**Automatic filling line for small bottlers**

**Who and why**
- Small food and household-goods plants still fill and close by hand. They want one line that fills, plugs, caps and labels round bottles.

**Product handled**
- Bottle: 250 ml PET, 52 mm diameter, 192 mm high; neck 24 mm outside, 20 mm inside
- Closures: press-in plug, then screw cap 28 mm diameter, 32 mm high
- Liquids: water-thin to light syrup
- Wrap label 70 mm high; rolls with 76 mm core, up to 300 mm diameter
- Planned later: doses of 50 to 900 ml, and front and back labels on flat bottles

**Targets**
- At least 2,000 bottles an hour
- Dose within 1% at 250 ml; no drips on bottles
- Cap torque adjustable from 1 to 4 Nm
- One operator, who can leave either end for two minutes
- Whatever meters the dose opens for cleaning without removing a motor

**Site**
- Space 15 x 3 m, 2.3 m high, doors shut
- Bottles travel 850 to 950 mm above the floor
- Forklift limit: 1,000 kg per section
- 400 V three-phase, 16 A; air at 6 bar; product hose DIN 11851 DN 25
- Hall at 10 to 35 °C; splashes, so switchgear to IP54

**Safety**
- EN 60204-1, main switch handle at least 600 mm up
- With doors shut, no hand can reach the filling and capping motions; opening a door stops them

**Business**
- 20 lines a year
- Factory cost below €110,000
- We are a packaging-machine builder with three fitters and two welders. Moulds and press tools can't be repaid at this volume.

---

**What 2,000 bottles an hour demands**

One bottle every 1.8 s is easy for a conveyor, tight for capping and impossible for one filling nozzle. Filling therefore works in batches, capping bottle by bottle, and queues between them absorb the difference.

With eight nozzles a batch may take 8 x 1.8 = 14.4 s. Changing bottles, moving the drip tray and diving take about 2.2 s, so filling and refilling get about 6 s each. Through the 85 mm² annulus of a 12 mm nozzle with a 6 mm needle, 250 ml then flows at 0.5 m/s. Four nozzles would need about 1 m/s, which invites foam. I choose eight.

**Three cabinets on one chain**

A single 13 m frame would be stiff, but the forklift couldn't bring it in. Filler, capper and labeller each get a cabinet of 40 x 60 x 2 stainless tube under a 10 mm deck. The conveyor comes in stretches of 2.6, 3.8 and 5.2 m, joined by splice plates.

One acetal slat chain runs through everything at 900 mm, which avoids transfers between conveyors. It carries up to 227 bottles, about 64 kg, and weighs 20 kg. If all the bottles are held back, friction of 0.25 gives 157 + 206 = 363 N, or 21 Nm at the sprocket. The gearmotor gives 55 Nm.

A 630 mm turntable at each end is the operator's buffer. Three quarters packed, it holds about 100 bottles, or three minutes' work. On the infeed disc a plough moves bottles outward and a deflector peels off the outer row.

**Metering eight equal doses**

Timed valves are cheap, but their dose changes with viscosity. Eight flow meters or eight driven pistons would allow separate trimming at eight times the equipment. The cost aim decides for eight pistons on one beam, driven by one servo and ball screw.

An 80 mm bore and 200 mm stroke sweep 1,005 ml. A 250 ml dose takes 49.7 mm, so 1% is 0.5 mm of travel.

At 1.5 bar the eight pistons push with 8 x 5,027 mm² x 0.15 MPa = 6.0 kN. The 7.2 Nm servo on a 5 mm lead gives about 8.1 kN at 90% efficiency. The screw pushes down on the deck between two guide shafts 520 mm apart. A 180 mm strip of deck alone would see 784 Nm and about 260 MPa, above the yield of 304. A folded channel, 180 x 100 x 4, closes the deck into a box girder there.

Metal parts in the product are 316; the pistons are acetal and the seals FKM. Barrels are turned from hollow bar and honed. Each head is held by a clamp ferrule and wing nut, and its check valves are welded on, so no thread stands in the product.

**Finding the necks and stopping the drip**

The nozzle is 15 mm across in a 20 mm neck, so it has 2.5 mm each side. Eight touching bottles can add up more error than that. A comb on the drip tray therefore centres the necks, with 0.5 mm play each side, as the tray withdraws.

Each needle shuts the nozzle at its very tip, so no column of liquid hangs below the seat. It opens outward. The 40 N spring acts against a net 85 to 104 mm², depending on where the cone seals, so the needle also relieves its channel at about 4 to 5 bar, plus seal drag.

The nozzle bar hangs 240 mm in front of its lift shafts, and its weight tips the carriage. Ball bushes 123 mm long take that moment. The servo has a brake because a ball screw runs back under load.

**Closing bottles off the chain**

Capping on the chain would put the thrust into 4 mm slats and leave the position to friction. A twelve-pocket star wheel instead carries each bottle over an 8 mm steel dead plate. A cam indexer stops it under the plug placer, the cap placer and the screwing head.

At 40 steps a minute each step lasts 1.5 s. A placer makes four 50 mm strokes at 300 mm/s and two quarter turns at 400°/s, 1.1 s in all; valve, vacuum and end-stop delays must fit into the other 0.4 s. Air cylinders do this more cheaply than servos.

A spring-loaded cone clutch limits the torque. With friction of 0.25 it slips at 2.3 Nm under 162 N; screwing its cup in or out spans 0.6 to 5 Nm. A V-jaw presses the bottle into its pocket with 160 N. The two jaw faces carry 226 N together, so 4 Nm needs friction of about 0.7 on the polyurethane.

**Closures the right way up**

Hand-filled magazines would tie down the operator. Two vibrating bowls feed the chutes, and a laser with an air jet returns closures that lie wrong way up. Rubber mounts and a stand of their own keep most of the bowls' shaking off the capper.

The leaf springs stand at radius 135, far inside the tracks. At 25° lean the cap track, at radius 375, is thrown at atan(135 x tan 25° / 375) = 9.5°. A 20° lean would give only 7.5°.

Welding a spiral track from sheet would swamp two welders. The bowls are aluminium castings from foam patterns used up in the mould, so no permanent tool is needed. A polyurethane lining gives the closures grip.

**One label now, two later**

One label head would serve the wrap label, but flat bottles need front and back. There are two heads, each with a stepper-driven web and a peel plate. For round bottles, a belt rolls the bottle along a fixed foam pad. Over its 320 mm straight run the bottle makes 320 / 163 = 2.0 turns.

For flat bottles a top belt steadies the caps. It is parked 87 mm above them and can come down 90 mm. Heights are set by handwheel on a Tr16 x 4 screw, which locks itself.

**Made twenty times a year**

- Sheet parts are laser-cut and folded, which takes no tools of their own.
- Most beams and blocks are milled from aluminium flat bar, with bearing seats bored in one set-up where they must align.
- Star plates are routed from acetal, so another bottle needs a file and no mould.
- Guards are slotted aluminium profile with 8 mm polycarbonate. The 1.58 m roof pane outgrows its frame by 1.0 mm from 20 to 35 °C and has 2 mm free.

Motors, indexer, cylinders, ball screws, bearings, chain, check valves, belts and switchgear are bought. Seals on the filler's and capper's doors and raised deck grommets help to keep splashes from the switchgear.

**Putting it together**

Frames and decks are welded first, then switchgear, indexer and guard sills go in. The conveyor is lowered onto the cabinets and gets its two tripod stands, followed by rails, tables and side belts. Dosing unit, lift and nozzles come next, then the star wheel. The chutes pass through the capper's back pane before placers, screwing head and label heads are fitted. Guards close last, apart from two emergency stops, wiring, piping and the lower panels.

**Check against the brief**

- **Output:** the star wheel is set for 2,400 an hour; filling, placing, pressing the plugs home, screwing within the wheel's dwell, and feeding by the bowls are to be tested.
- **Dose range:** met by the pistons, 1,005 ml; 50 ml takes a 10 mm stroke. Wider bottles need another nozzle bar and neck comb.
- **Dose accuracy, syrup and drips:** to be tested. All channels share one stroke and can't be trimmed singly.
- **Cap torque:** clutch range covers it by calculation; clutch and jaw grip, especially wet, to be tested. If the jaw slips at 4 Nm, it needs a larger cylinder.
- **Labels:** 76 mm cores and 300 mm rolls fit. Wrap quality and flat bottles to be tested.
- **Operator:** 2.5 minutes' buffer by calculation, even at 2,400 an hour; how well the discs pack and empty is to be tested.
- **Cleaning:** met; the heads unclamp with the motors in place. The tank stands between them and the rear doors, so the reach is awkward and must be tried out.
- **Space:** met, 13.2 x 2.5 x 2.03 m, with the front label head fully out.
- **Travel height:** met, 900 mm.
- **Section mass:** the filler is heaviest, at an estimated 600 kg; to be weighed.
- **Supply:** not shown. The ratings add up to 5.95 kW, which is 8.6 A at unity power factor and 14.3 A at 0.6, before losses. The input current with losses must be worked out against the 16 A. Air and product connections fit.
- **Temperature:** missed at the cold end. From 20 to 10 °C the chain shortens by about 22 mm more than its path round the steel frame does, and its 12 mm sag holds under 1 mm. One more link cures this but leaves little room for wear at 35 °C. The idler shaft's bearings must therefore sit in slots: 11 mm toward the drive gives back the 22 mm. Their travel, with room for wear and for acetal that shrinks more than reckoned, and the gap this opens at the infeed table, are to be worked out.
- **IP54:** to be tested. The screwed panel in front of the labeller's switchgear has no gasket and must get one all round before the test, with more screws to press it: the four in its corners stand up to 1.2 m apart.
- **Main switch:** met, handle at 607 mm, as long as levelling doesn't lower the filler by more than 7 mm. The rest of EN 60204-1 is to be tested.
- **Guarding:** guard doors are interlocked, with stopping times still to be measured, but reach is missed. The bottle openings are 235 mm wide and 317 mm high above the chain, and the star wheel is only 290 mm inside. They need longer tunnels.
- **Cost:** not costed. One dosing servo, air cylinders, bought units and the absence of moulds serve it. Parts and hours must be priced against €110,000, and the hours compared with what three fitters and two welders have for 20 lines a year.

Two more trade-offs remain. Placers and chutes have fixed heights, so a bottle of another height needs new posts there. The needle seal's drag, estimated at 6 to 14 N, leaves as little as 26 N of the 40 N closing force, against 16 N from the product at 1.5 bar; the drag is to be measured.

The model that follows doesn't yet have the changes called for under temperature, IP54 and guarding. I hold back its release until all three are in and the supply current is worked out.

design.py (build123d, millimetres) builds the pieces and their assembly, and ends with product, the parts list, where each made piece names the folder of its shop programs. Part 1 of 8:

FILE: design.py
"""Automatic liquid filling line: infeed table, eight-nozzle piston filler, star-wheel capper with two bowl feeders, labeller and collection table on one slat conveyor.

x runs across the line (chain centre 0, operator at -x), y along it (bottles travel toward -y), z up.
"""
from collections import defaultdict
from contextlib import contextmanager
from math import asin, atan2, ceil, copysign, cos, degrees, dist, isclose, radians, sin, sqrt, tan

from build123d import *


# ---------------------------------------------------------------- sizes

# Interference of a bearing in its seat, and of a pressed bush or a tightened clamp hub
SEAT_FIT, GRIP = 0.02, 0.04

# Bottle, 250 ml
BOTTLE_D, BOTTLE_H, NECK_D, CAP_D, CAP_Z, CAP_H = 52, 192, 24, 28, 168, 32
LANE_X = BOTTLE_D / 2 + 1

# Conveyor: slat chain 82.5 wide, pitch 38.1, on sprockets of 19 teeth
CHAIN_Z, CHAIN_W, CHAIN_PITCH, SLAT_T, SPROCKET_TEETH, SPROCKET_ROOT = 900, 82.5, 38.1, 4, 19, 52.5
SHAFT_D, SHAFT_Z, DRIVE_Y, IDLER_Y = 25, 834, 822, 12623
SIDE_X, SIDE_Z, SIDE_H, SIDE_T, SIDE_FLANGE = 52, 821, 130, 2, 28
CHEEK_IN, CHEEK_OUT, CHEEK_T = 78, 92, 8
# Behind the drive the return strand hangs free. This catenary takes up warmth and wear; at 130 of sag two links are taken out
SAG_BAY, SAG, STRIP_NOSE = 560, 12, 40
SPLICE_Y = (3485, 7305)  # the capper's and the filler's stretch are each two equal lengths, welded end to end
SECTION_Y = (DRIVE_Y + CHEEK_IN, SPLICE_Y[0], sum(SPLICE_Y) / 2, SPLICE_Y[1], (SPLICE_Y[1] + IDLER_Y - CHEEK_IN) / 2, IDLER_Y - CHEEK_IN)
BOLT_DZ, SPLICE_DY, NOSE_DY = 27, 25, 81
LEG_Y, CRADLE_Y = (1600, 2590), {"Capper": (5520, 6380), "Filler": (8920, 10340)}
LEG_BOLT_X, LEG_BOLT_DY, CRADLE_BOLT_X = 84, 8, 30
TRIPOD_Y, TRIPOD_R = (4050, 12100), 245
RAIL_X, RAIL_Z, RAIL_DZ, RAIL_D = 32, 965, 37, 10
BRACKET_Y = (925, 1460, 3250, 3900, 4690, 5480, 6600, 7970, 9150, 10590, 12280)
LABEL_BRACKET_Y, PRESSURE_BRACKET_Y, PHOTOCELL_Y, QUEUE_Y = {-1: 2160, 1: 2320}, (1650, 1990), (1385, 2465), (4740, 8020)
FRONT_START_Y, STAR_START_Y = 2900, 6260
FLANGE_BEARING_PITCH, FLANGE_BEARING_T = 99, 16  # UCFL 205
BIG_BOX_W, BIG_BOX_PCD, SMALL_BOX_PCD = 87, 85, 68  # worm boxes 050 and 030

# Turntables
TABLE_TUBE, TABLE_LONG, TABLE_SHORT, TABLE_FOOT_Z, TABLE_Z, TABLE_T = 30, 730, 680, 125, 894, 4
LOW_RAIL_Z, HIGH_RAIL_Z, CROSS_RAIL_Y, SHELF_Z, SPACER_H, DISC_D = 243, 655, 75, 695, 25, 630
OUTFEED, INFEED, INFEED_SHIFT = (0, 340), (290, 12705), 80
RIM_Z, RIM_H, RIM_T, RIM_HALF, RIM_POST = 933, 50, 3, 356, 16
PORTAL_X, PORTAL_Y, PORTAL_Z = (-75, 35), 12760, 1225

# Cabinets: x0, x1, y0, y1, underside, top of deck
CABINETS = {"Labeller": (-445, 515, 1550, 2920, 120, 660), "Capper": (-410, 640, 5425, 6475, 80, 720),
            "Filler": (-385, 865, 8820, 10440, 80, 720)}
TUBE_W, TUBE_H, DECK_T, FOOT_PLATE_T, PANEL_T, PANEL_GAP, PANEL_SCREW, WELD_GAP = 40, 60, 10, 5, 1.5, 3, 26, 1
LOW_DECK, DECK = CABINETS["Labeller"][5], CABINETS["Capper"][5]
GLANDS = {"Labeller": [(72, 520)], "Capper": [(64, 565), (64, 525), (460, 580)], "Filler": [(48, 572), (48, 532)]}
PLUGS = {"Labeller": ("Straight plug", (72, 478)), "Capper": ("Angled plug", (24, 565))}
GLAND_HOLE, DUCT_D, DOOR_HINGE_DZ, LOCK_DZ, LOCK_DY = 16.3, 40, 170, 208, 55

# Guards: profile 30 x 30, slot B8
PROFILE, GUARD_Z, LINTEL_Z, PANE_T, PANE_GRIP, TUNNEL_W = 30, 1970, 1232, 8, 8, 235
TUNNEL_X = {"Capper": -5, "Filler": -30}
GUARD_HINGE_DZ, HANDLE_DY, HANDLE_PITCH, SILL_BOLT_DY = 465, 70, 120, 300
KEY_HOLE, CHUTE_PLAY = 6.5, (2, 8)  # the hole for an end screw's key; the room beside, and over and under, a chute in the back pane

# Filler
FILL_Y, NOZZLES, NOZZLE_TIP_Z, NOZZLE_BAR_Z, NOZZLE_INLET_Z, NOZZLE_TOP_Z = 9630, 8, 1125, 1310, 1345, 1430
NOZZLE_D, NOZZLE_BORE, NOZZLE_SEAT, NOZZLE_HEAD_D, NEEDLE_D, NEEDLE_HEAD, NEEDLE_SEAL_D = 15, 12, 13, 34, 6, (13.5, 2.5), 14
LIFT_X, LIFT_SHAFT_DY, LIFT_HALF, CARRIAGE_Z, STOP_BAR_Z, LIFT_TOP_Z, LIFT_RANGE = 240, 230, 275, 1270, 1525, 1665, (-160, 156)
GUIDE_D, BUSH_D, BUSH_L, BEAM_H = 30, 45, 123, 64  # long ball bush LM30L, in the lift carriage and the piston beam
BUSH_DROP = BUSH_L - BEAM_H  # the bushes stand out below; their length takes the moment of the nozzle bar and of unevenly loaded pistons
DOSE_X, DOSE_PITCH, DOSE_BORE, DOSE_STROKE, DOSE_SHAFT_DY = 430, 130, 80, 200, 260  # 1,005 ml a stroke
BEAM_Z, BARREL_PLATE_Z, PISTON_Z, BARREL_TOP_Z, INLET_Z, HEAD_TOP_Z = 781, 1045, 1080, 1335, 1372, 1425
UNION_D, UNION_L = 52, 14  # the feed valve's union DIN 11851 DN 25
STUB_X, STUB_L, STUB_GAP, COUPLER_L = 22, 54, 6, 50  # a tank outlet, its gap to the inlet valve and the hose that bridges it
FERRULE_D, FERRULE_RIM, FERRULE_SLOPE, SPIGOT_L, VALVE_LIFT = 106, 2.85, tan(radians(20)), 13, 6  # clamp ferrule DIN 32676 DN 80
TANK_X, TANK_Z, TANK_HALF, TANK_T, TANK_LEG_DY = (580, 825), (1345, 1645), 560, 2, 400
FEED_PIPE_D, FEED_PIPE_Z, PROBE_DY, PROBE_D = 29, 630, -250, 21  # feed pipe DN 25 and level probe
TRAY_X, TRAY_Z, TRAY_W, TRAY_HALF, TRAY_SCREW_Z, GATE_X, COUNT_DY = 36, 1097, 58, 225, 24, -111, 260
ARM_Z, ARM_POST_X, FILLER_PANEL = 1390, (230, 760), (215, 8560, 1825, 390, 390, 165)  # front x, y, z, width, height, depth

# Capper
STAR, STAR_R, STAR_POCKETS, STAR_Z, STAR_T, GUIDE_R = (110, 5950), 220, 12, (925, 1018), 12, 247
SCREW_HEAD, SCREW_HEAD_Z, SCREW_LIFT_X, CAPPER_COLUMN = (STAR[0], STAR[1] - STAR_R), 1319, 216, (385, STAR[1] - STAR_R)
PLACERS = {"cap": (410, 6060, 0), "plug": (220, 6250, 90)}  # pivot x, y and turn
PLACER_ARM, PLACER_Z, PLACER_DUCT = 110, 1140, (35, 110)
GUIDED_STROKE, MINI_STROKE = 50, 25

# Bowl feeders
CAP_FEEDER, PLUG_FEEDER = (1335, 5573), (1075, 6280)
STAND_Z, STAND_TUBE, MOUNT_H, MOUNT_R, FEEDER_BASE_T, CARRIER_Z, BOWL_Z = (130, 1197), 100, 40, 135, 40, 1445, 1470
LEAF_LEAN, LEAF_R, LEAF_PACKS, BOWL_SWING = 25, 135, 3, 0.2  # the leaves throw the top track up at 9.5 degrees in the cap bowl, 14 in the plug bowl
TRACK_RISE, TRACK_STEP, BOWL_WALL = 70, 40, 6.5
CHUTES = {"Cap": (5950, 30, 34, [(396, 1074), (486, 1074), (975, 1722), (1332, 1767)]),  # y, clear width and height, floor line
          "Plug": (6250, 22, 16, [(320, 1080), (590, 1080), (700, 1645), (800, 1655)])}
CHUTE_T, CHUTE_BEND, PLUG_POST_DX = 2, {"Cap": 120, "Plug": 90}, 248
COVER_SLOTS = {"Cap": [(1, 180, 740), (2, 70, 340)], "Plug": [(1, 130, 490)]}  # stretch, from and to
CHUTE_EYES = {"Cap": (1, 120), "Plug": (0, 135)}

# Height settings: two columns and a lead screw
COLUMN_D, COLUMN_DY, LEAD, BLOCK_W, BLOCK_L, BASE_H, SLIDE_H, TOP_H, COLUMN_FLOOR = 30, 50, 4, 60, 160, 65, 112, 54, 15
TALL_TOP_Z, SHORT_TOP_Z, CAPPER_TOP_Z = 1490, 1118, 1705

# Labeller
TOP_BELT_COLUMN, TOP_BELT, TOP_SLIDE_Z = (-116, 1880), (1735, 1245), 1195
BELT_Z, BELT_SPAN, PULLEY_D, BELT_T, BELT_PLATE_T, BELT_MARGIN = 902, 320, 100, 8, 12, 6
BELT_SQUEEZE = 2  # a bottle that lies on the front rail or pad presses so far into a side belt's foam
BELT_X = BOTTLE_D - LANE_X - BELT_SQUEEZE + BELT_T + PULLEY_D / 2
WRAP_Y, SPACING_Y, BELT_W = 1600, 2610, {"Wrap": 210, "Spacing": 85, "Top": 38}
HEAD_Z, HEAD_T, HOUSING_H, REEL_D, REEL_Z, ROLLER_H, DANCER_ARM = 885, 15, 55, 380, 915, 200, 125
HEADS = {"Front": {"hand": 1, "roller": (-175, 2935), "column": (-250, 2530), "reel": (-480, 2556), "dancer": (-424, 2980, 220), "peel": (-30, 2765, 140)},
         "Rear": {"hand": -1, "roller": (160, 2177), "column": (200, 1945), "reel": (500, 1900), "dancer": (640, 2175, -66), "peel": (30, 1995, 45)}}
SENSOR_BACK, GUIDE_BACK = 152, 195  # gap sensor and guide roller, from the peel edge
LABEL_CHECK, WIPER = (-290, 2428), (-135, 2705)
CROSS_X, CROSS_Y, CROSS_Z, CROSS_ROD_Y, CROSS_ROD_Z, SADDLE_H = (-425, -200), (2220, 2625), 767, (2290, 2410), 790, 46
LABELLER_DUCTS = [(-255, 1760), (-330, 2780), (225, 2560), (225, 1780)]
POST, LABELLER_PANEL = (-375, 1675), (-440, 1675, 1536, 295, 340, 128)

# ---------------------------------------------------------------- features

CUT = Mode.SUBTRACT
WAYS = {"+x": (1, 0, 0), "-x": (-1, 0, 0), "+y": (0, 1, 0), "-y": (0, -1, 0), "+z": (0, 0, 1), "-z": (0, 0, -1)}
UP, DOWN, BOTH = WAYS["+z"], WAYS["-z"], (-1, 1)


def plane(axis, level):
    """The sketch plane across an axis. Its coordinates are y, z across x; x, z across y; x, y across z."""
    return {"x": Plane.YZ.offset(level), "y": Plane.XZ.offset(-level), "z": Plane.XY.offset(level)}[axis]


def polar(r, angle, centre=(0, 0)):
    return centre[0] + r * cos(radians(angle)), centre[1] + r * sin(radians(angle))


def ring(d, count, start=45, centre=(0, 0)):
    return [polar(d / 2, start + 360 * k / count, centre) for k in range(count)]


def corners(du, dv, centre=(0, 0)):
    """The places at plus and minus du and dv; two if one of them is 0."""
    return sorted({(centre[0] + i * du, centre[1] + j * dv) for i in BOTH for j in BOTH})


def outline(points, on):
    """A sketch of a closed outline; a third number rounds that corner."""
    marks = []
    for k, point in enumerate(points):
        here = Vector(*point[:2])
        if len(point) == 2 or not point[2]:
            marks.append([here])
            continue
        back, ahead = ((Vector(*p[:2]) - here).normalized() for p in (points[k - 1], points[(k + 1) % len(points)]))
        half, r = radians(back.get_angle(ahead)) / 2, point[2]
        marks.append([here + back * (r / tan(half)), here + (back + ahead).normalized() * (r / sin(half) - r), here + ahead * (r / tan(half))])
    with BuildSketch(on) as sketch:
        with BuildLine():
            for mark, following in zip(marks, marks[1:] + marks[:1]):
                if len(mark) == 3:
                    ThreePointArc(*mark)
                if (mark[-1] - following[0]).length > 1e-6:
                    Line(mark[-1], following[0])
        make_face()
    return sketch.sketch


def band(path, right, left, radius):
    """The outline of a strip between two offsets to the left of a path, whose bends have that radius."""
    def side(offset):
        for k, point in enumerate(path):
            here = Vector(*point)
            before, after = ((Vector(*path[i + 1]) - Vector(*path[i])).normalized() for i in (max(k - 1, 0), min(k, len(path) - 2)))
            mean, turn = before + after, before.cross(after).Z
            corner = here + Vector(-mean.Y, mean.X) * (offset / (1 + before.dot(after)))
            yield corner.X, corner.Y, 0 if abs(turn) < 1e-9 else radius - offset if turn > 0 else radius + offset
    return [*side(right), *reversed([*side(left)])]


def prism(points, a, b, axis="z", mode=Mode.ADD):
    extrude(outline(points, plane(axis, a)), b - a, dir=WAYS["+" + axis], mode=mode)


def folded(path, t, a, b, axis="z", r=None):
    """Sheet of thickness t, with the path on its right-hand face and an inside radius r (t, if not given)."""
    middle = [p[:2] for p in band(path, t / 2, t, 0)[:len(path)]]
    prism(band(middle, -t / 2, t / 2, (r or t) + t / 2), a, b, axis)


def pad(w, h, a, b, *spots, r=0, axis="z", mode=Mode.ADD):
    """Rectangles w by h, centred on the spots, extruded from a to b."""
    with BuildSketch(plane(axis, a)) as sketch:
        with Locations(*spots or [(0, 0)]):
            RectangleRounded(w, h, r) if r else Rectangle(w, h)
    extrude(sketch.sketch, b - a, dir=WAYS["+" + axis], mode=mode)


def block(x0, x1, y0, y1, z0, z1, r=0, mode=Mode.ADD):
    pad(x1 - x0, y1 - y0, z0, z1, ((x0 + x1) / 2, (y0 + y1) / 2), r=r, mode=mode)


def boss(d, a, b, *spots, axis="z", mode=Mode.ADD):
    with BuildSketch(plane(axis, a)) as sketch:
        with Locations(*spots or [(0, 0)]):
            Circle(d / 2)
    extrude(sketch.sketch, b - a, dir=WAYS["+" + axis], mode=mode)


def holes(d, a, b, *spots, axis="z"):
    boss(d, a, b, *spots, axis=axis, mode=CUT)


def slots(length, w, a, b, *spots, turn=0, axis="z", mode=CUT):
    with BuildSketch(plane(axis, a)) as sketch:
        with Locations(*spots or [(0, 0)]):
            SlotOverall(length, w, turn)
    extrude(sketch.sketch, b - a, dir=WAYS["+" + axis], mode=mode)


def lead_ins(d, size, *levels, axis="z"):
    """Chamfers the mouths of the holes of diameter d, in the faces at those levels."""
    rims = [e for e in edges().filter_by(GeomType.CIRCLE) if isclose(2 * e.radius, d)]
    chamfer([e for e in rims for level in levels if isclose(e.arc_center.dot(Vector(WAYS["+" + axis])), level, abs_tol=1e-6)], size)


def stud(d, pitch, shoulder, end):
    """The profile of a male thread from its shoulder to its end, with a relief two pitches wide and a chamfer."""
    onward, depth = copysign(1, end - shoulder), 0.8 * pitch
    relief = shoulder + 2 * pitch * onward
    return [(d / 2 - depth, shoulder), (d / 2 - depth, relief), (d / 2, relief), (d / 2, end - depth * onward), (d / 2 - depth, end)]


def spanner_flats(across, a, b):
    pad(10, 2 * across, a, b, *corners(across / 2 + 5, 0), mode=CUT)


def hexagon(flats, a, b, mode=Mode.ADD, r=0):
    prism([(*corner, r) for corner in ring(flats / cos(radians(30)), 6, 0)], a, b, mode=mode)


def turned(profile, centre=(0, 0), mode=Mode.ADD):
    """A profile of radius and z, revolved about an upright axis."""
    revolve(outline(profile, Plane((*centre, 0), (1, 0, 0), (0, -1, 0))), Axis((*centre, 0), UP), mode=mode)


def box_tube(w, h, length, wall=2, r=3):
    with BuildPart() as p:
        pad(w, h, 0, length, r=r)
        pad(w - 2 * wall, h - 2 * wall, 0, length, r=r - wall, mode=CUT)
    return p.part


def sleeve(d, bore, length):
    with BuildPart() as p:
        boss(d, 0, length)
        holes(bore, 0, length)
    return p.part


def pillar(d, length, tap=0, deep=3):
    """Round bar, with a tapped hole in each end if its size is given, so many diameters deep."""
    with BuildPart() as p:
        boss(d, 0, length)
        chamfer(p.edges().filter_by(GeomType.CIRCLE), 0.5)
        if tap:
            holes(tap, 0, deep * tap)
            holes(tap, length - deep * tap, length)
    return p.part


def pan(w, h, depth, t, z=0):
    """A sheet with its face at z and four flanges folded down, which meet edge to edge and are welded at the corners."""
    for axis, across, along in (("y", w, h), ("x", h, w)):
        folded([(across / 2, z - depth), (across / 2, z), (-across / 2, z), (-across / 2, z - depth)], t, -along / 2 + 2.5 * t, along / 2 - 2.5 * t, axis)
    pad(t, h - 2 * t - 0.4, z - depth, z - 3 * t, *corners((w - t) / 2, 0))
    pad(w - 2 * t - 0.4, t, z - depth, z - 3 * t, *corners(0, (h - t) / 2))


# ---------------------------------------------------------------- parts list and assembly record

SS304, SS316, ALU, PROFILE_ALU, POM, STEEL = "stainless steel 304", "stainless steel 316", "aluminium 6061-T6", "aluminium 6063-T6", "acetal (POM)", "mild steel S235"
STAINLESS, ANODISED, BLACK, WHITE, WHITE_PAINT, MOTOR_GREY, TINTED = "stainless steel", "aluminium", "black plastic", "white plastic", "white paint", "#808387 paint", "#5e6587 clear"
COARSE = {3: 0.5, 4: 0.7, 5: 0.8, 6: 1, 8: 1.25, 10: 1.5, 12: 1.75, 14: 2, 16: 2}
FASTENERS = {"Cap screw": "ISO4762", "Button screw": "ISO7380", "Countersunk screw": "ISO10642", "Bolt": "ISO4017", "Set screw": "ISO4026", "Nut": "ISO4032"}
pieces, places, bodies = {}, defaultdict(list), defaultdict(list, frame=[])
joins, joints, stops, couples, drives, springs, cables, order = [], [], [], [], [], [], [], [[]]


def listed(entry):
    """Enters make_side_plate in the parts list as Side plate."""
    def enter(function):
        folder = function.__name__.removeprefix("make_")
        pieces[folder.replace("_", " ").capitalize()] = entry if "bought" in entry else {"folder": folder, **entry}
        return function
    return enter


def made(material=SS304, finish=None, **words):
    return listed({"material": material, "finish": finish or (ANODISED if "aluminium" in material else STAINLESS), **words})


def bought(name, finish, material, grams, **words):
    return listed({"bought": name, "finish": finish, "material": material, "grams": grams, **words})


def threads(d, a, b, *spots, axis="z", male=False, pitch=None):
    point = lambda u, v, level: {"x": [level, u, v], "y": [u, level, v], "z": [u, v, level]}[axis]
    return [{"male": male, "d": d, "pitch": pitch or COARSE[d], "from": point(*s, a), "to": point(*s, b)} for s in spots or [(0, 0)]]


def at(x=0, y=0, z=0, up="+z", along=None, turn=0):
    """A place whose own z points up that way and own x along that way, then turned about its z."""
    along = along or {"+x": "+y", "-x": "-y", "+y": "-x"}.get(up, "+x")
    return Location(Plane((x, y, z), WAYS[along], WAYS[up])) * Rot(0, 0, turn)


def spot(place, x=0, y=0, z=0):
    return [round(v, 3) for v in (place * Pos(x, y, z)).position]


def heading(place, way="+z"):
    return [round(v, 6) + 0 for v in (place * Pos(WAYS[way])).position - place.position]


def copy(piece, place, on="frame"):
    places[piece].append(place)
    bodies[on].append(name := f"{piece}-{len(places[piece])}")
    return name


def step(names, way, travel, **words):
    order[-1].append({"put": names, **(words or {"from": list(way), "travel": travel})})


def join(kind, names, *others):
    joins.extend([name, other, kind] for name in ([names] if isinstance(names, str) else names) for other in others)


def put(piece, where, on="frame", way="+z", travel=150, **words):
    """Fits a copy at a place, or copies at a list of them. They come from a named way of their own, or along a vector of the line."""
    names, by_way = [], defaultdict(list)
    for place in where if isinstance(where, list) else [where]:
        names.append(copy(piece, place, on))
        by_way[tuple(heading(place, way) if isinstance(way, str) else way)].append(names[-1])
    for direction, together in by_way.items():
        step(together, direction, travel, **words)
    return names if isinstance(where, list) else names[0]


def fix(kind, others, piece, where, *args, **words):
    """Fits copies and joins each to the others."""
    names = put(piece, where, *args, **words)
    join(kind, names, *([others] if isinstance(others, str) else others))
    return names


def unit(fixed, moving, place, on, moves, way="+z", travel=150):
    """Fits the two parts of a bought unit."""
    names = [copy(fixed, place, on), copy(moving, place, moves)]
    step(names, heading(place, way) if isinstance(way, str) else way, travel)
    return names


def fasten(name, place, spots=((0, 0),), on="frame", travel=None):
    """Fits standard screws or nuts at spots of a place's plane, from its +z."""
    kind, _, size = name.rpartition(" ")
    pieces[name] = {"bought": f"{FASTENERS[kind]} {size}", "finish": STAINLESS}
    return put(name, [place * Pos(*s) for s in spots], on, travel=travel or (25 if "ut" in kind[-2:] else float(size.partition("x")[2]) + 2))


def fasten_from_below(name, z, spots, on="frame"):
    return fasten(name, at(z=z, up="-z"), [(x, -y) for x, y in spots], on)


@contextmanager
def aside(name, way=UP, travel=300, **words):
    """What is fitted inside is built on the bench and goes in as one."""
    order.append([])
    yield
    steps = order.pop()
    order[-1].append({"group": name, "steps": steps})
    step(["@" + name], way, travel, **words)


def joint(name, kind, place, on="frame", span=None, **words):
    """A joint along the z of a place. It moves the body of the same name."""
    joints.append({"name": name, "type": kind, "on": on, "moves": name, "at": spot(place), "axis": heading(place), **({"range": list(span)} if span else {}), **words})


def drive(name, by, rated, peak, speed, **words):
    drives.append({"joint": name, "by": by, "rated": rated, "peak": peak, "speed": speed, **words})


def copies(piece, shape):
    return [place * shape for place in places[piece]]


# ---------------------------------------------------------------- standard parts

def shank(d, length):
    turned([(0, 0), (d / 2, 0), (d / 2, 0.5 - length), (d / 2 - 0.5, -length), (0, -length)])


def make_cap_screw(d, length):
    head, key = {3: (5.5, 2.5), 4: (7, 3), 5: (8.5, 4), 6: (10, 5), 8: (13, 6), 10: (16, 8), 12: (18, 10)}[d]
    with BuildPart() as p:
        boss(head, 0, d)
        shank(d, length)
        hexagon(key, 0.45 * d, d, CUT)
    return p.part


def make_button_screw(d, length):
    head, key = {4: (7.6, 2.5), 5: (9.5, 3), 6: (10.5, 4), 8: (14, 5)}[d]
    with BuildPart() as p:
        turned([(0, 0), (head / 2, 0), (head / 2, 0.1 * d), (0.36 * head, 0.38 * d), (0.23 * head, 0.55 * d), (0, 0.55 * d)])
        shank(d, length)
        hexagon(key, 0.2 * d, d, CUT)
    return p.part


@listed({"bought": "ISO7380 M6x8", "finish": STAINLESS})
def make_cover_screw_with_thread_lock():
    return make_button_screw(6, 8)


def cover_screws(place, spots=((0, 0),)):
    put("Cover screw with thread lock", [place * Pos(*s) for s in spots], travel=10)


def make_countersunk_screw(d, length):
    with BuildPart() as p:
        turned([(0, 0), (1.12 * d, 0), (d / 2, -0.62 * d), (0, -0.62 * d)])
        shank(d, length)
        hexagon(round(0.65 * d), -0.4 * d, 0, CUT)
    return p.part


def countersinks(d, z, spots, side=1):
    """Seats for ISO 10642 heads in a face at z that looks up (side 1) or down."""
    for s in spots:
        turned([(0, z), (1.12 * d, z), (0, z - side * 1.12 * d)], s, CUT)


SPANNER = {5: 8, 6: 10, 8: 13, 10: 16, 12: 18, 14: 21, 16: 24}


def make_bolt(d, length):
    with BuildPart() as p:
        hexagon(SPANNER[d], 0, {6: 4, 8: 5.3, 10: 6.4, 12: 7.5, 14: 8.8, 16: 10}[d])
        shank(d, length)
    return p.part


def flange_bolt(d, length):
    flange, height = {6: (14.2, 6.6), 8: (18, 8.1), 12: (26.6, 11.5)}[d]
    with BuildPart() as p:
        turned([(0, 0), (flange / 2, 0), (flange / 2, 1.2), (d / 2, 3), (0, 3)])
        hexagon(SPANNER[d], 0, height)
        shank(d, length)
    return p.part


@bought("flange bolt DIN 6921 M8 x 25, A2", STAINLESS, SS304, 18, threads=threads(8, 0, -25, male=True))
def make_flange_bolt():
    return flange_bolt(8, 25)


@bought("flange bolt DIN 6921 M8 x 130, A2", STAINLESS, SS304, 59, threads=threads(8, -102, -130, male=True))
def make_long_flange_bolt():
    return flange_bolt(8, 130)


def make_set_screw(d, length):
    with BuildPart() as p:
        shank(d, length)
        hexagon(d / 2, -d / 2, 0, CUT)
    return p.part


def nut(d, height):
    with BuildPart() as p:
        hexagon(SPANNER[d], 0, height)
        holes(d, 0, height)
    return p.part


def make_nut(d):
    return nut(d, {5: 4.7, 6: 5.2, 8: 6.8, 10: 8.4, 12: 10.8, 16: 14.8}[d])


@bought("washer 8.4 x 32 x 3", STAINLESS, SS304, 18)
def make_end_washer():
    return sleeve(32, 8.4, 3)


KEY_W, KEY_H, KEY_L, KEY_DEPTH = 8, 7, 36, 4  # DIN 6885 for a shaft of 25
HUB_KEYWAYS = {25: (KEY_W, 3.3), 14: (5, 2.3)}


@bought("parallel key DIN 6885 A 8 x 7 x 36", STAINLESS, SS304, 15)
def make_key():
    with BuildPart() as p:
        slots(KEY_L, KEY_W, SHAFT_D / 2 - KEY_DEPTH, SHAFT_D / 2 - KEY_DEPTH + KEY_H, turn=90, axis="x", mode=Mode.ADD)
    return p.part


def key_seats(*levels):
    slots(KEY_L, KEY_W, SHAFT_D / 2 - KEY_DEPTH, SHAFT_D, *[(0, z) for z in levels], turn=90, axis="x")


def keyed_bore(a, b, d=SHAFT_D):
    width, depth = HUB_KEYWAYS[d]
    holes(d, a, b)
    block(0, d / 2 + depth, -width / 2, width / 2, a, b, mode=CUT)


BEARING_BORE, BEARING_D, BEARING_W = 15, 32, 9  # 6002


@listed({"bought": "BEARING 6002"})
def make_bearing_outer_ring():
    return sleeve(BEARING_D, 20.6, BEARING_W)


@listed({"bought": "BEARING 6002"})
def make_bearing_inner_ring():
    return sleeve(20.4, BEARING_BORE, BEARING_W)


def ball_bearing(place, on, moves, way="+z", travel=40):
    return unit("Bearing outer ring", "Bearing inner ring", place, on, moves, way, travel)


FLANGE_BEARING, FLANGE_BEARING_HOLES = "stainless flange bearing UCFL 205 with clamp collar", corners(FLANGE_BEARING_PITCH / 2, 0)


@bought(FLANGE_BEARING, STAINLESS, SS304, 520)
def make_flange_bearing():
    with BuildPart() as p:
        prism([(84, 0, 16), (0, 39, 34), (-84, 0, 16), (0, -39, 34)], 0, FLANGE_BEARING_T)
        turned([(0, FLANGE_BEARING_T), (33, FLANGE_BEARING_T), (31, 27, 4), (0, 27)])
        holes(34.2, 0, 27)
        holes(16, 0, FLANGE_BEARING_T, *FLANGE_BEARING_HOLES)
    return p.part


@bought(FLANGE_BEARING, STAINLESS, SS304, 110)
def make_flange_bearing_ring():
    with BuildPart() as p:
        boss(34, 2, 36)
        holes(SHAFT_D, 2, 36)
    return p.part


def levelling_foot(seat, w=0, h=0):
    """seat: the height that it carries at; w, h: the tube that its threaded end is driven into."""
    with BuildPart() as p:
        turned([(0, 0), (39, 0), (39, 7), (41, 7), (41, 22, 9), (14, 28), (10, 40), (8, 40), (8, seat + 35), (0, seat + 35)])
        hexagon(SPANNER[16], seat - 14.8, seat)
        if w:
            pad(w, h, seat, seat + FOOT_PLATE_T, r=3)
            pad(w - 3.96, h - 3.96, seat + FOOT_PLATE_T, seat + 40, r=1)
    return p.part


@bought("levelling foot M16 x 120, base 80, with lock nut and threaded end for tube 40 x 60", STAINLESS, SS304, 620)
def make_labeller_foot():
    return levelling_foot(CABINETS["Labeller"][4], TUBE_W, TUBE_H)


@bought("levelling foot M16 x 80, base 80, with lock nut and threaded end for tube 40 x 60", STAINLESS, SS304, 560)
def make_cabinet_foot():
    return levelling_foot(CABINETS["Capper"][4], TUBE_W, TUBE_H)


@bought("levelling foot M16 x 120, base 80, with lock nut and threaded end for tube 30 x 30", STAINLESS, SS304, 510)
def make_table_foot():
    return levelling_foot(TABLE_FOOT_Z, TABLE_TUBE, TABLE_TUBE)


@bought("levelling foot M16 x 120, base 80, with clamp nut", STAINLESS, SS304, 450, threads=threads(16, STAND_Z[0], STAND_Z[0] + 35, male=True))
def make_feeder_foot():
    return levelling_foot(STAND_Z[0])


@bought("snap-in cable gland 16 for cables of 5 to 10, with strain relief", "grey plastic", "PA6", 9)
def make_cable_gland():
    with BuildPart() as p:
        turned([(0, -8), (7.5, -8), (8.7, -PANEL_T), (8, -PANEL_T), (8, 0), (7.6, 0), (7.6, 5.5), (10.6, 5.5), (10.6, 19), (7.6, 25), (0, 25)])
        hexagon(19, 0, 3.5)
        holes(10, -8, 25)
        holes(13.6, -8, 0)
        for w, h in ((20, 2), (2, 20)):
            pad(w, h, -8, 0, mode=CUT)
    return p.part


PLUG_W, PLUG_L, PLUG_OUT, PLUG_DROP = 28, 102, 18, 108


def plug_socket():
    """The socket's flange, and its neck that is clamped in the panel."""
    pad(PLUG_W + 4, 40, 0, 4, r=4)
    boss(16, -10, 0)


@bought("industrial plug size 3A, 400 V 10 A, straight, with socket, locking lever and panel clamp", "#a4a6a8 plastic", "PC", 60)
def make_straight_plug():
    with BuildPart() as p:
        plug_socket()
        pad(PLUG_W, PLUG_W, 4, 48, r=4)
        pad(PLUG_W + 4, 10, 12, 38, (0, 6), r=1)
        turned([(0, 48), (13, 48), (12, 72), (9, 72), (9, 76), (11, 76), (11, PLUG_L - 6), (7, PLUG_L), (0, PLUG_L)])
    return p.part


@bought("industrial plug size 3A, 400 V 16 A, angled, with socket, locking lever and panel clamp", "#85878a plastic", "PC", 70)
def make_angled_plug():
    axis = (0, PLUG_OUT)
    with BuildPart() as p:
        plug_socket()
        pad(PLUG_W, PLUG_W, -52, 14, axis, r=4, axis="y")
        pad(PLUG_W + 4, 10, -42, -16, axis, r=1, axis="y")
        boss(25, -74, -52, axis, axis="y")
        boss(18, -78, -74, axis, axis="y")
        boss(22, -PLUG_DROP, -78, axis, axis="y")
        chamfer(p.edges().sort_by(Axis.Y)[0], 3)
    return p.part


@bought("split grommet for a hole of 40 in plate 10", "black rubber", "rubber EPDM", 25)
def make_deck_grommet():
    r = DUCT_D / 2
    with BuildPart() as p:  # its collar keeps spilt liquid out of the cabinet
        turned([(r - 3, -DECK_T), (r + 0.3, -DECK_T), (r + 0.3, 0), (r + 7, 0), (r + 7, 3), (r + 1, 14, 1.5), (r - 3, 14, 1.5)])
    return p.part


def induction_motor(d, start, end, y):
    """A ribbed motor along x, with its flange at start, its fan cowl at end and its feet toward -z."""
    axis, shield, cowl, sole = (y, 0), start + 24, end - 0.6 * d, -d / 2 - 1
    boss(0.76 * d, start - 8, start + 10, axis, axis="x")
    boss(10, start - 13, start - 8, *ring(0.62 * d, 4, centre=axis), axis="x")  # flange bolts
    boss(0.9 * d, start + 10, shield, axis, axis="x")
    boss(12, start + 6, shield + 8, *ring(0.88 * d, 4, centre=axis), axis="x")  # lugs of the tie bolts
    ribs = [polar(r * d, 15 * k + a, axis) for k in range(24) for r, a in ((0.4, -3), (0.47, -1.5), (0.47, 1.5), (0.4, 3))]
    prism(ribs, shield, cowl, "x")
    for s in BOTH:
        prism([(y + s * u * d, z) for u, z in ((0.22, sole), (0.46, sole), (0.46, sole + 7), (0.28, sole + 7), (0.28, -0.25 * d), (0.22, -0.25 * d))], shield + 10, cowl - 2, "x")
    revolve(outline([(cowl, y), (cowl, y + d / 2), (end - 20, y + d / 2, 20), (end, y + 0.36 * d, 8), (end, y + 0.3 * d), (end - 2, y + 0.3 * d), (end - 2, y)], Plane.XY), Axis((0, y, 0), (1, 0, 0)))
    pad(9, 9, end - 8, end, *[(y + 12 * i, 12 * j) for i in range(-2, 3) for j in range(-2, 3) if abs(i * j) < 4], axis="x", mode=CUT)  # the fan's grille


def finned_case(half, top, width, r):
    """The case of a worm box, with its wheel on z and its worm toward the y of top."""
    block(4 - half, half - 4, 4 - half, top - 4, -width / 2, width / 2, r=r - 4)
    for k in range(5):
        z = k * (width - 4) / 4 - width / 2
        block(-half, half, -half, top, z, z + 4, r=r)


BIG_GEARMOTOR, BIG_BOX_HOLES = "worm gearbox 050 with IEC 71 motor 400 V 0.37 kW", ring(BIG_BOX_PCD, 4)
END_GLAND, SIDE_GLAND, SMALL_GLAND = (233, 140, -18), (185, 140, 68), (105, 88, 70)  # mouths of the glands on the terminal boxes


@bought(BIG_GEARMOTOR, "#3f4145 paint", ALU, 9000, threads=[t for s in BOTH for t in threads(8, s * BIG_BOX_W / 2, s * (BIG_BOX_W / 2 - 20), *BIG_BOX_HOLES)])
def make_big_gearmotor():
    half = BIG_BOX_W / 2
    with BuildPart() as p:
        finned_case(60, 84, 72, 14)
        pad(26, 20, -half + 1, half - 1, *corners(46, 61, (0, 12)), r=4)
        boss(100, -half, half)
        boss(70, -half - 2.5, half + 2.5)
        boss(62, -66, 72, (50, 0), axis="x")
        holes(47, -66, -63, (50, 0), axis="x")  # the worm's end cap
        boss(24, 78, 90, axis="y")  # oil plug
        boss(12, 82, 89, *corners(46, 28), axis="y")
        induction_motor(140, 80, 305, 50)
        pad(96, 96, 100, 160, (165, 0), r=12, axis="y")
        pad(102, 102, 160, 175, (165, 0), r=14, axis="y")
        fillet(p.faces().sort_by(Axis.Y)[-1].edges(), 4)
        boss(8, 175, 178, *corners(39, 39, (165, 0)), axis="y")
        boss(22, 200, END_GLAND[0], END_GLAND[1:], axis="x")
        boss(22, 0, SIDE_GLAND[2], SIDE_GLAND[:2])
        holes(40.2, -half - 2.5, half + 2.5)
        holes(60.2, -12.1, 12.1)
        holes(8, -half, 20 - half, *BIG_BOX_HOLES)
        holes(8, half - 20, half, *BIG_BOX_HOLES)
    return p.part


@bought(BIG_GEARMOTOR, "steel", "steel C45", 820)
def make_big_gearmotor_output():
    with BuildPart() as p:
        boss(40, -46, 46)
        boss(60, -12, 12)
        keyed_bore(-46, 46)
    return p.part


SMALL_GEARMOTOR, SMALL_BOX_HOLES, SMALL_BOX_FLANGE = "worm gearbox 030 20:1 with long output flange and IEC 63 motor 400 V 0.18 kW", ring(SMALL_BOX_PCD, 4), 66


@bought(SMALL_GEARMOTOR, MOTOR_GREY, ALU, 5400, threads=threads(6, -SMALL_BOX_FLANGE, 9 - SMALL_BOX_FLANGE, *SMALL_BOX_HOLES))
def make_small_gearmotor():
    with BuildPart() as p:
        finned_case(40, 57, 44, 10)
        pad(18, 14, -28, 28, *corners(30, 41, (0, 8.5)), r=3)
        turned([(0, 31.5), (27.5, 31.5), (27.5, 29), (37, 29), (37, -29), (26, -34), (26, 9 - SMALL_BOX_FLANGE), (0, 9 - SMALL_BOX_FLANGE)])
        pad(70, 70, -SMALL_BOX_FLANGE, 9 - SMALL_BOX_FLANGE, r=12)
        boss(40, -45, 48, (30, 0), axis="x")
        holes(30, -45, -43, (30, 0), axis="x")  # the worm's end cap
        boss(7, 29, 32, *ring(65, 4, 0))
        induction_motor(124, 55, 261, 30)
        pad(80, 80, 45, 88, (125, 30), r=8)
        pad(90, 90, 88, 100, (125, 30), r=10)
        fillet(p.faces().sort_by(Axis.Z)[-1].edges(), 3)
        boss(7, 100, 102, *corners(35, 35, (125, 30)))
        boss(20, 60, SMALL_GLAND[1], SMALL_GLAND[::2], axis="y")
        pad(55, 26, -29, -20, (135, 0), axis="y")  # rating plate
        holes(6.5, -28, 28, *corners(30, 41, (0, 8.5)))
        holes(20.2, -SMALL_BOX_FLANGE, 31.5)
        holes(36.2, -7.1, 7.1)
        holes(6, -SMALL_BOX_FLANGE, 9 - SMALL_BOX_FLANGE, *SMALL_BOX_HOLES)
    return p.part


@listed(pieces["Small gearmotor"])
def make_left_small_gearmotor():
    with BuildPart() as p:
        add(make_small_gearmotor())
        mirror(about=Plane.XZ, mode=Mode.REPLACE)
    return p.part


@bought(SMALL_GEARMOTOR, "steel", "steel C45", 360)
def make_small_gearmotor_output():
    with BuildPart() as p:
        boss(20, -SMALL_BOX_FLANGE, 31.5)
        boss(36, -7, 7)
        boss(14, -SMALL_BOX_FLANGE - 42, -SMALL_BOX_FLANGE)
        block(0, 9, -2.5, 2.5, -SMALL_BOX_FLANGE - 33, -SMALL_BOX_FLANGE - 15)
    return p.part


STEPPER, STEPPER_HOLES, STEPPER_FLAT = "closed-loop stepper motor NEMA 34, 48 V 6 A, 8.5 N m, with encoder", corners(34.8, 34.8), 6


@bought(STEPPER, "black paint", STEEL, 3680)
def make_stepper():
    with BuildPart() as p:
        pad(86, 86, 0, 118, r=6)
        pad(20, 20, 10, 118, *corners(38, 38), r=4, mode=CUT)
        boss(73, -2, 0)
        holes(6.5, 0, 10, *STEPPER_HOLES)
        holes(14.2, -2, 60)
    return p.part


@bought(STEPPER, "steel", "steel C45", 120)
def make_stepper_shaft():
    with BuildPart() as p:
        boss(14, -37, 60)
        block(STEPPER_FLAT, 7, -7, 7, -37, -12, mode=CUT)
    return p.part


GUIDED_CYLINDER = "guided air cylinder 25 x 50 with throttles and reed switches"
GUIDED_MID, GUIDED_T = -60, 42
GUIDED_HOLES, GUIDED_PLATE_HOLES, GUIDED_RODS = corners(25, 32, (0, GUIDED_MID)), corners(11, 22), corners(0, 37) + [(0, 0)]
GUIDED_SIDE, GUIDED_PORT_X = 46.5, 12


@bought(GUIDED_CYLINDER, ANODISED, ALU, 900)
def make_guided_cylinder():
    with BuildPart() as p:
        pad(GUIDED_T, 2 * GUIDED_SIDE, GUIDED_MID - 44, GUIDED_MID + 44, r=3)
        holes(12.1, GUIDED_MID - 42, GUIDED_MID + 44, *GUIDED_RODS)
        holes(6.6, -GUIDED_T / 2, GUIDED_T / 2, *GUIDED_HOLES, axis="x")
    return p.part


@bought(GUIDED_CYLINDER, "steel", STEEL, 480, threads=threads(6, 0, -10, *GUIDED_PLATE_HOLES))
def make_guided_cylinder_yoke():
    with BuildPart() as p:
        pad(38, 91, -10, 0, r=3)
        boss(12, GUIDED_MID - 42, -10, *GUIDED_RODS)
        holes(6, -10, 0, *GUIDED_PLATE_HOLES)
    return p.part


MINI_CYLINDER, ROD_TIP_Z = "air cylinder ISO 6432 20 x 25 with rod nut, throttles and reed switches", 31


@bought(MINI_CYLINDER, STAINLESS, SS304, 170, threads=threads(22, 0, 20, male=True, pitch=1.5))
def make_mini_cylinder():
    with BuildPart() as p:
        turned([(0, -93), (13.5, -93), (13.5, -77), (11, -77), (11, -16), (13.5, -16), (13.5, 0), (11, 0), (11, 20), (4.05, 20), (4.05, -45), (0, -45)])
    return p.part


@bought(MINI_CYLINDER, "chrome", SS304, 45, threads=threads(8, ROD_TIP_Z, 44, male=True))
def make_mini_cylinder_rod():
    with BuildPart() as p:
        boss(8, -45, 44)
        hexagon(SPANNER[8], ROD_TIP_Z - 6.8, ROD_TIP_Z)
    return p.part


CYLINDER_Z, CYLINDER_POST_T, CYLINDER_POST_DX = (STAR_Z[0] + STAR_T + STAR_Z[1]) / 2, 25, 18


@made(ALU, threads=threads(22, -CYLINDER_POST_T / 2, CYLINDER_POST_T / 2, (0, CYLINDER_Z), axis="y", pitch=1.5))
def make_cylinder_post():
    with BuildPart() as p:
        pad(60, CYLINDER_POST_T, DECK, STAR_Z[1] - STAR_T)
        holes(22, -CYLINDER_POST_T, CYLINDER_POST_T, (0, CYLINDER_Z), axis="y")  # ISO 6432 nose
        holes(8, DECK, DECK + 24, *corners(CYLINDER_POST_DX, 0))
    return p.part


def post_screws(place):
    return [tuple(spot(place, s * CYLINDER_POST_DX, 0, CYLINDER_POST_T / 2)[:2]) for s in BOTH]


def fit_mini_cylinder(name, place, tip):
    with aside(name, path=[[-26 * v for v in heading(place)], [0, 0, 450]]):
        put("Cylinder post", place * at(0, -CYLINDER_Z, CYLINDER_POST_T / 2, "+y"))
        pair = unit("Mini cylinder", "Mini cylinder rod", place, "frame", name, "-z", 50)
        put(tip, place * Pos(0, 0, ROD_TIP_Z), name, travel=20)
    fasten_from_below("Cap screw M8x25", DECK_UNDER, post_screws(place))
    joint(name, "slide", place, span=(0, MINI_STROKE))
    drive(name, pair, 160, 188, 300)


# ---------------------------------------------------------------- cabinets

def centre(name):
    x0, x1, y0, y1, z0, z1 = CABINETS[name]
    return (x0 + x1) / 2, (y0 + y1) / 2, (z0 + z1 - DECK_T) / 2


def opening(name):
    """Clear sizes between the frame's tubes: across, along and high."""
    x0, x1, y0, y1, z0, z1 = CABINETS[name]
    return x1 - x0 - 2 * TUBE_W, y1 - y0 - 2 * TUBE_H, z1 - DECK_T - z0 - 2 * TUBE_H


def cabinet_post(name):
    return box_tube(TUBE_W, TUBE_H, opening(name)[2] + 2 * TUBE_H - FOOT_PLATE_T)


@made()
def make_labeller_post():
    return cabinet_post("Labeller")


@made()
def make_cabinet_post():
    return cabinet_post("Capper")


@made()
def make_labeller_cross_tube():
    return box_tube(TUBE_W, TUBE_H, opening("Labeller")[0])


@made()
def make_labeller_long_tube():
    return box_tube(TUBE_W, TUBE_H, opening("Labeller")[1])


@made()
def make_capper_cross_tube():
    return box_tube(TUBE_W, TUBE_H, opening("Capper")[0])


@made()
def make_capper_long_tube():
    return box_tube(TUBE_W, TUBE_H, opening("Capper")[1])


@made()
def make_filler_cross_tube():
    return box_tube(TUBE_W, TUBE_H, opening("Filler")[0])


@made()
def make_filler_long_tube():
    return box_tube(TUBE_W, TUBE_H, opening("Filler")[1])


def panel_screws(name, side):
    """side: 0 for an end, 1 for the front or rear."""
    w, h = opening(name)[side] / 2 - PANEL_SCREW, opening(name)[2] / 2 - PANEL_SCREW
    return corners(w, h) + (corners(0, h) if (name, side) == ("Labeller", 0) else [])


def panel_frame(name, side):
    """The seat behind a panel, which closes the gap all round it and takes its screws"""
    w, h = opening(name)[side], opening(name)[2]
    with BuildPart() as p:
        pad(w - WELD_GAP, h, -PANEL_T - 4, -PANEL_T, r=3)
        pad(w - 30, h - 2 * PANEL_SCREW - 18, -PANEL_T - 4, -PANEL_T, r=10, mode=CUT)
        holes(6, -PANEL_T - 4, -PANEL_T, *panel_screws(name, side))
    return p.part


def end_panel(name):
    """The upstream end needs no access, and is welded shut to brace the frame"""
    with BuildPart() as p:
        pad(opening(name)[0] - WELD_GAP, opening(name)[2], -3 - PANEL_T, -3, r=3)
    return p.part


def gland_spots(name):
    """The glands' holes in a cabinet's end panel, and last the plug's, if it has one."""
    return [(x - centre(name)[0], z - centre(name)[2]) for x, z in (*GLANDS[name], *PLUGS.get(name, ())[1:])]


def panel(name, side, d=0, spots=()):
    with BuildPart() as p:
        pad(opening(name)[side] - 2 * PANEL_GAP, opening(name)[2] - 2 * PANEL_GAP, -PANEL_T, 0, r=10)
        holes(7, -PANEL_T, 0, *panel_screws(name, side))
        if spots:
            holes(d, -PANEL_T, 0, *spots)
    return p.part


@made()
def make_labeller_end_frame():
    return panel_frame("Labeller", 0)


@made()
def make_labeller_side_frame():
    return panel_frame("Labeller", 1)


@made()
def make_labeller_gland_panel():
    return panel("Labeller", 0, GLAND_HOLE, gland_spots("Labeller"))


@made()
def make_labeller_end_panel():
    return end_panel("Labeller")


@made()
def make_labeller_side_panel():
    return panel("Labeller", 1)


@made()
def make_capper_end_frame():
    return panel_frame("Capper", 0)


@made()
def make_capper_side_frame():
    return panel_frame("Capper", 1)


@made()
def make_capper_gland_panel():
    return panel("Capper", 0, GLAND_HOLE, gland_spots("Capper"))


@made()
def make_capper_end_panel():
    return end_panel("Capper")


@made()
def make_capper_side_panel():
    return panel("Capper", 1)


@made()
def make_filler_end_frame():
    return panel_frame("Filler", 0)


@made()
def make_filler_side_frame():
    return panel_frame("Filler", 1)


@made()
def make_filler_gland_panel():
    return panel("Filler", 0, GLAND_HOLE, gland_spots("Filler"))


@made()
def make_filler_end_panel():
    return end_panel("Filler")


@made()
def make_filler_side_panel():
    return panel("Filler", 1, 32, INLET_SPOTS.values())


def lock_spots(name):
    return corners(0, LOCK_DZ, (LOCK_DY - opening(name)[1] / 4, 0))


def cabinet_door(name):
    with BuildPart() as p:
        pan(opening(name)[1] / 2 - 2 * PANEL_GAP, opening(name)[2] - 2 * PANEL_GAP, 15, PANEL_T)
        holes(16, -PANEL_T, 0, *lock_spots(name))
    return p.part


@made()
def make_capper_door():
    return cabinet_door("Capper")


@made()
def make_filler_door():
    return cabinet_door("Filler")


def door_seal(name):
    """Stuck round a door's flanges."""
    w, h, thick = opening(name)[1] / 2 - 2 * PANEL_GAP, opening(name)[2] - 2 * PANEL_GAP, 4
    with BuildPart() as p:
        block(-w / 2 - PANEL_GAP, w / 2 + thick, -h / 2 - thick, h / 2 + thick, -15, -5, r=2)
        pad(w, h, -15, -5, mode=CUT)
    return p.part


@bought("self-adhesive closed-cell EPDM foam seal 10 x 4, 1.9 m from the coil", "black rubber", "foam", 15)
def make_capper_door_seal():
    return door_seal("Capper")


@bought("self-adhesive closed-cell EPDM foam seal 10 x 4, 2.5 m from the coil", "black rubber", "foam", 20)
def make_filler_door_seal():
    return door_seal("Filler")


WELD_HINGE, WELD_HINGE_OUT, WELD_HINGE_HALF, KNUCKLE_HALF = "stainless weld-on hinge 60, three knuckles, riveted pin", 8, 30, 15


@bought(WELD_HINGE, STAINLESS, SS304, 45)
def make_door_hinge_pin_half():
    with BuildPart() as p:  # its two knuckles shut the door's in, so it carries a left or a right leaf
        for a, b in ((-WELD_HINGE_HALF, -KNUCKLE_HALF), (KNUCKLE_HALF, WELD_HINGE_HALF)):
            boss(13, a, b, (0, WELD_HINGE_OUT), axis="y")
            block(2, 16, a, b, 0, 6)
        block(12, 16, -KNUCKLE_HALF, KNUCKLE_HALF, 0, 6)
        boss(7, -KNUCKLE_HALF, KNUCKLE_HALF, (0, WELD_HINGE_OUT), axis="y")
    return p.part

@bought(WELD_HINGE, STAINLESS, SS304, 35)
def make_door_hinge_socket_half():
    half = KNUCKLE_HALF - 0.1
    with BuildPart() as p:
        boss(13, -half, half, (0, WELD_HINGE_OUT), axis="y")
        block(-20, -2, -half, half, 0, 6)
        holes(7.1, -half, half, (0, WELD_HINGE_OUT), axis="y")
    return p.part


DOOR_LOCK, LOCK_KNOB_H = "quarter-turn lock 16 with pull knob, square insert, cam 60 and spring clamp", 36


@bought(DOOR_LOCK, "chrome", "zinc", 75)
def make_door_lock():
    with BuildPart() as p:
        turned([(5.05, -TUBE_W), (8, -TUBE_W), (8, 0), (15, 0), (14, 8, 3), (9, 9), (9, 18), (15, 22, 3), (15, LOCK_KNOB_H, 5), (8, LOCK_KNOB_H), (8, LOCK_KNOB_H - 8), (5.05, LOCK_KNOB_H - 8)])
    return p.part


@bought(DOOR_LOCK, "chrome", "zinc", 60)
def make_door_lock_cam():
    with BuildPart() as p:
        block(-9, 9, -9, 60, -TUBE_W - 3, -TUBE_W, r=6)
        boss(10, -TUBE_W, LOCK_KNOB_H - 8)
        pad(7, 7, LOCK_KNOB_H - 8, LOCK_KNOB_H)
    return p.part


LEG_TAPS = [(s * LEG_BOLT_X, y - s * LEG_BOLT_DY) for y in LEG_Y for s in BOTH]
CRADLE_BOLTS = {name: [(s * CRADLE_BOLT_X, y) for y in stations for s in BOTH] for name, stations in CRADLE_Y.items()}


def sill_taps(name):
    x0, x1 = CABINETS[name][:2]
    return corners((x1 - x0 - PROFILE) / 2, SILL_BOLT_DY, centre(name))


def deck(name, drilled):
    """drilled: pairs of a diameter and its places on the line."""
    x0, x1, y0, y1 = CABINETS[name][:4]
    cx, cy, _ = centre(name)
    with BuildPart() as p:
        pad(x1 - x0, y1 - y0, -DECK_T, 0, r=3)
        for d, spots in drilled:
            holes(d, -DECK_T, 0, *[(x - cx, y - cy) for x, y in spots])
        lead_ins(DUCT_D, 1.5, 0)
    return p.part


def panel_places(name):
    x0, x1, y0, y1 = CABINETS[name][:4]
    cx, cy, cz = centre(name)
    return [at(cx, y0, cz, "-y"), at(cx, y1, cz, "+y"), at(x1, cy, cz, "+x")] + [at(x0, cy, cz, "-x")] * (name == "Labeller")


def build_cabinet(name):
    x0, x1, y0, y1, z0, z1 = CABINETS[name]
    cx, cy, cz = centre(name)
    feet = corners((x1 - x0 - TUBE_W) / 2, (y1 - y0 - TUBE_H) / 2, (cx, cy))
    with aside(f"{name.lower()} frame"):
        posts = put("Labeller post" if name == "Labeller" else "Cabinet post", [at(*s, z0 + FOOT_PLATE_T) for s in feet])
        tubes = {}
        for level in BOTH:
            z = cz + level * (opening(name)[2] + TUBE_H) / 2
            tubes[level] = [fix("weld", posts[k::2], f"{name} cross tube", at(x0 + TUBE_W, y, z, "+x"), way=UP, travel=700) for k, y in enumerate((y0 + TUBE_W / 2, y1 - TUBE_W / 2))]
            tubes[level] += [fix("weld", ends, f"{name} long tube", at(x, y0 + TUBE_H, z, "+y"), way=UP, travel=700) for ends, x in ((posts[2:], x1 - TUBE_W / 2), (posts[:2], x0 + TUBE_W / 2))]
        for k, place in enumerate(panel_places(name)):
            fix("weld", [tubes[level][k] for level in BOTH], f"{name} {('end frame', 'end panel', 'side frame', 'side frame')[k]}", place)
        fix("weld", [tubes[level][2 if name == "Labeller" else 3] for level in BOTH], f"{name} switch tray", tray_place(name) * at(up="-z"), way=UP, travel=700)
        if name == "Filler":
            tubes[1].append(fix("weld", tubes[1][:2], "Deck beam", at(DOSE_X, FILL_Y, DECK_UNDER)))
        fix("weld", tubes[1], f"{name} deck", at(cx, cy, z1))
        for post, s in zip(posts, feet):
            fix("press", post, "Labeller foot" if name == "Labeller" else "Cabinet foot", at(*s), way=DOWN)


def close_cabinet(name):
    end, _, *sides = panel_places(name)
    with aside(f"{name.lower()} gland panel", heading(end), 40):
        sheet, entries = put(f"{name} gland panel", end), [end * Pos(*s) for s in gland_spots(name)]
        if name in PLUGS:
            fix("clamp", sheet, PLUGS[name][0], entries.pop())
        fix("snap", sheet, "Cable gland", entries)
    cover_screws(end, panel_screws(name, 0))
    for place in sides:
        put(f"{name} side panel", place, travel=20)
        cover_screws(place, panel_screws(name, 1))


def hang_cabinet_doors(name):
    (_, cy, cz), quarter = centre(name), opening(name)[1] / 4
    for side, hand in ((-1, "right"), (1, "left")):
        place, body = at(CABINETS[name][0], cy + side * quarter, cz, "-x", turn=90 + 90 * side), f"{name.lower()} {hand} door"
        seats = {f"{body} {'upper' if v * side < 0 else 'lower'} lock": (place * at(u, v, turn=0 if v > 0 else 180), -90 if v > 0 else 90) for u, v in lock_spots(name)}
        cams = {lock: put("Door lock cam", seat, lock, path=[[20 * v for v in heading(seat, "-y")], [-100, 0, 0]]) for lock, (seat, _) in seats.items()}
        with aside(body, WAYS["-x"]):
            fix("glue", door := put(f"{name} door", place, body), f"{name} door seal", place, body, in_place="wound")
        post = f"Cabinet post-{(1 if name == 'Filler' else 5) + (side > 0)}"
        for dz in BOTH:
            halves = unit("Door hinge pin half", "Door hinge socket half", place * Pos(quarter, dz * DOOR_HINGE_DZ), "frame", body)
            join("weld", halves[0], post)
            join("weld", halves[1], door)
        joint(body, "hinge", place * at(quarter, 0, WELD_HINGE_OUT, "+y"), span=(0, 120), after={lock: turn for lock, (_, turn) in seats.items()})
        for lock, (seat, turn) in seats.items():
            joint(lock, "hinge", seat, body, sorted((0, turn)), holds_by=[fix("clamp", door, "Door lock", seat, body), cams[lock]])


# ---------------------------------------------------------------- guards

SLOT_W, SLOT_LIP, SLOT_FLOOR, CORE_D = 8.2, 2.2, 9, 6.8  # slot B8
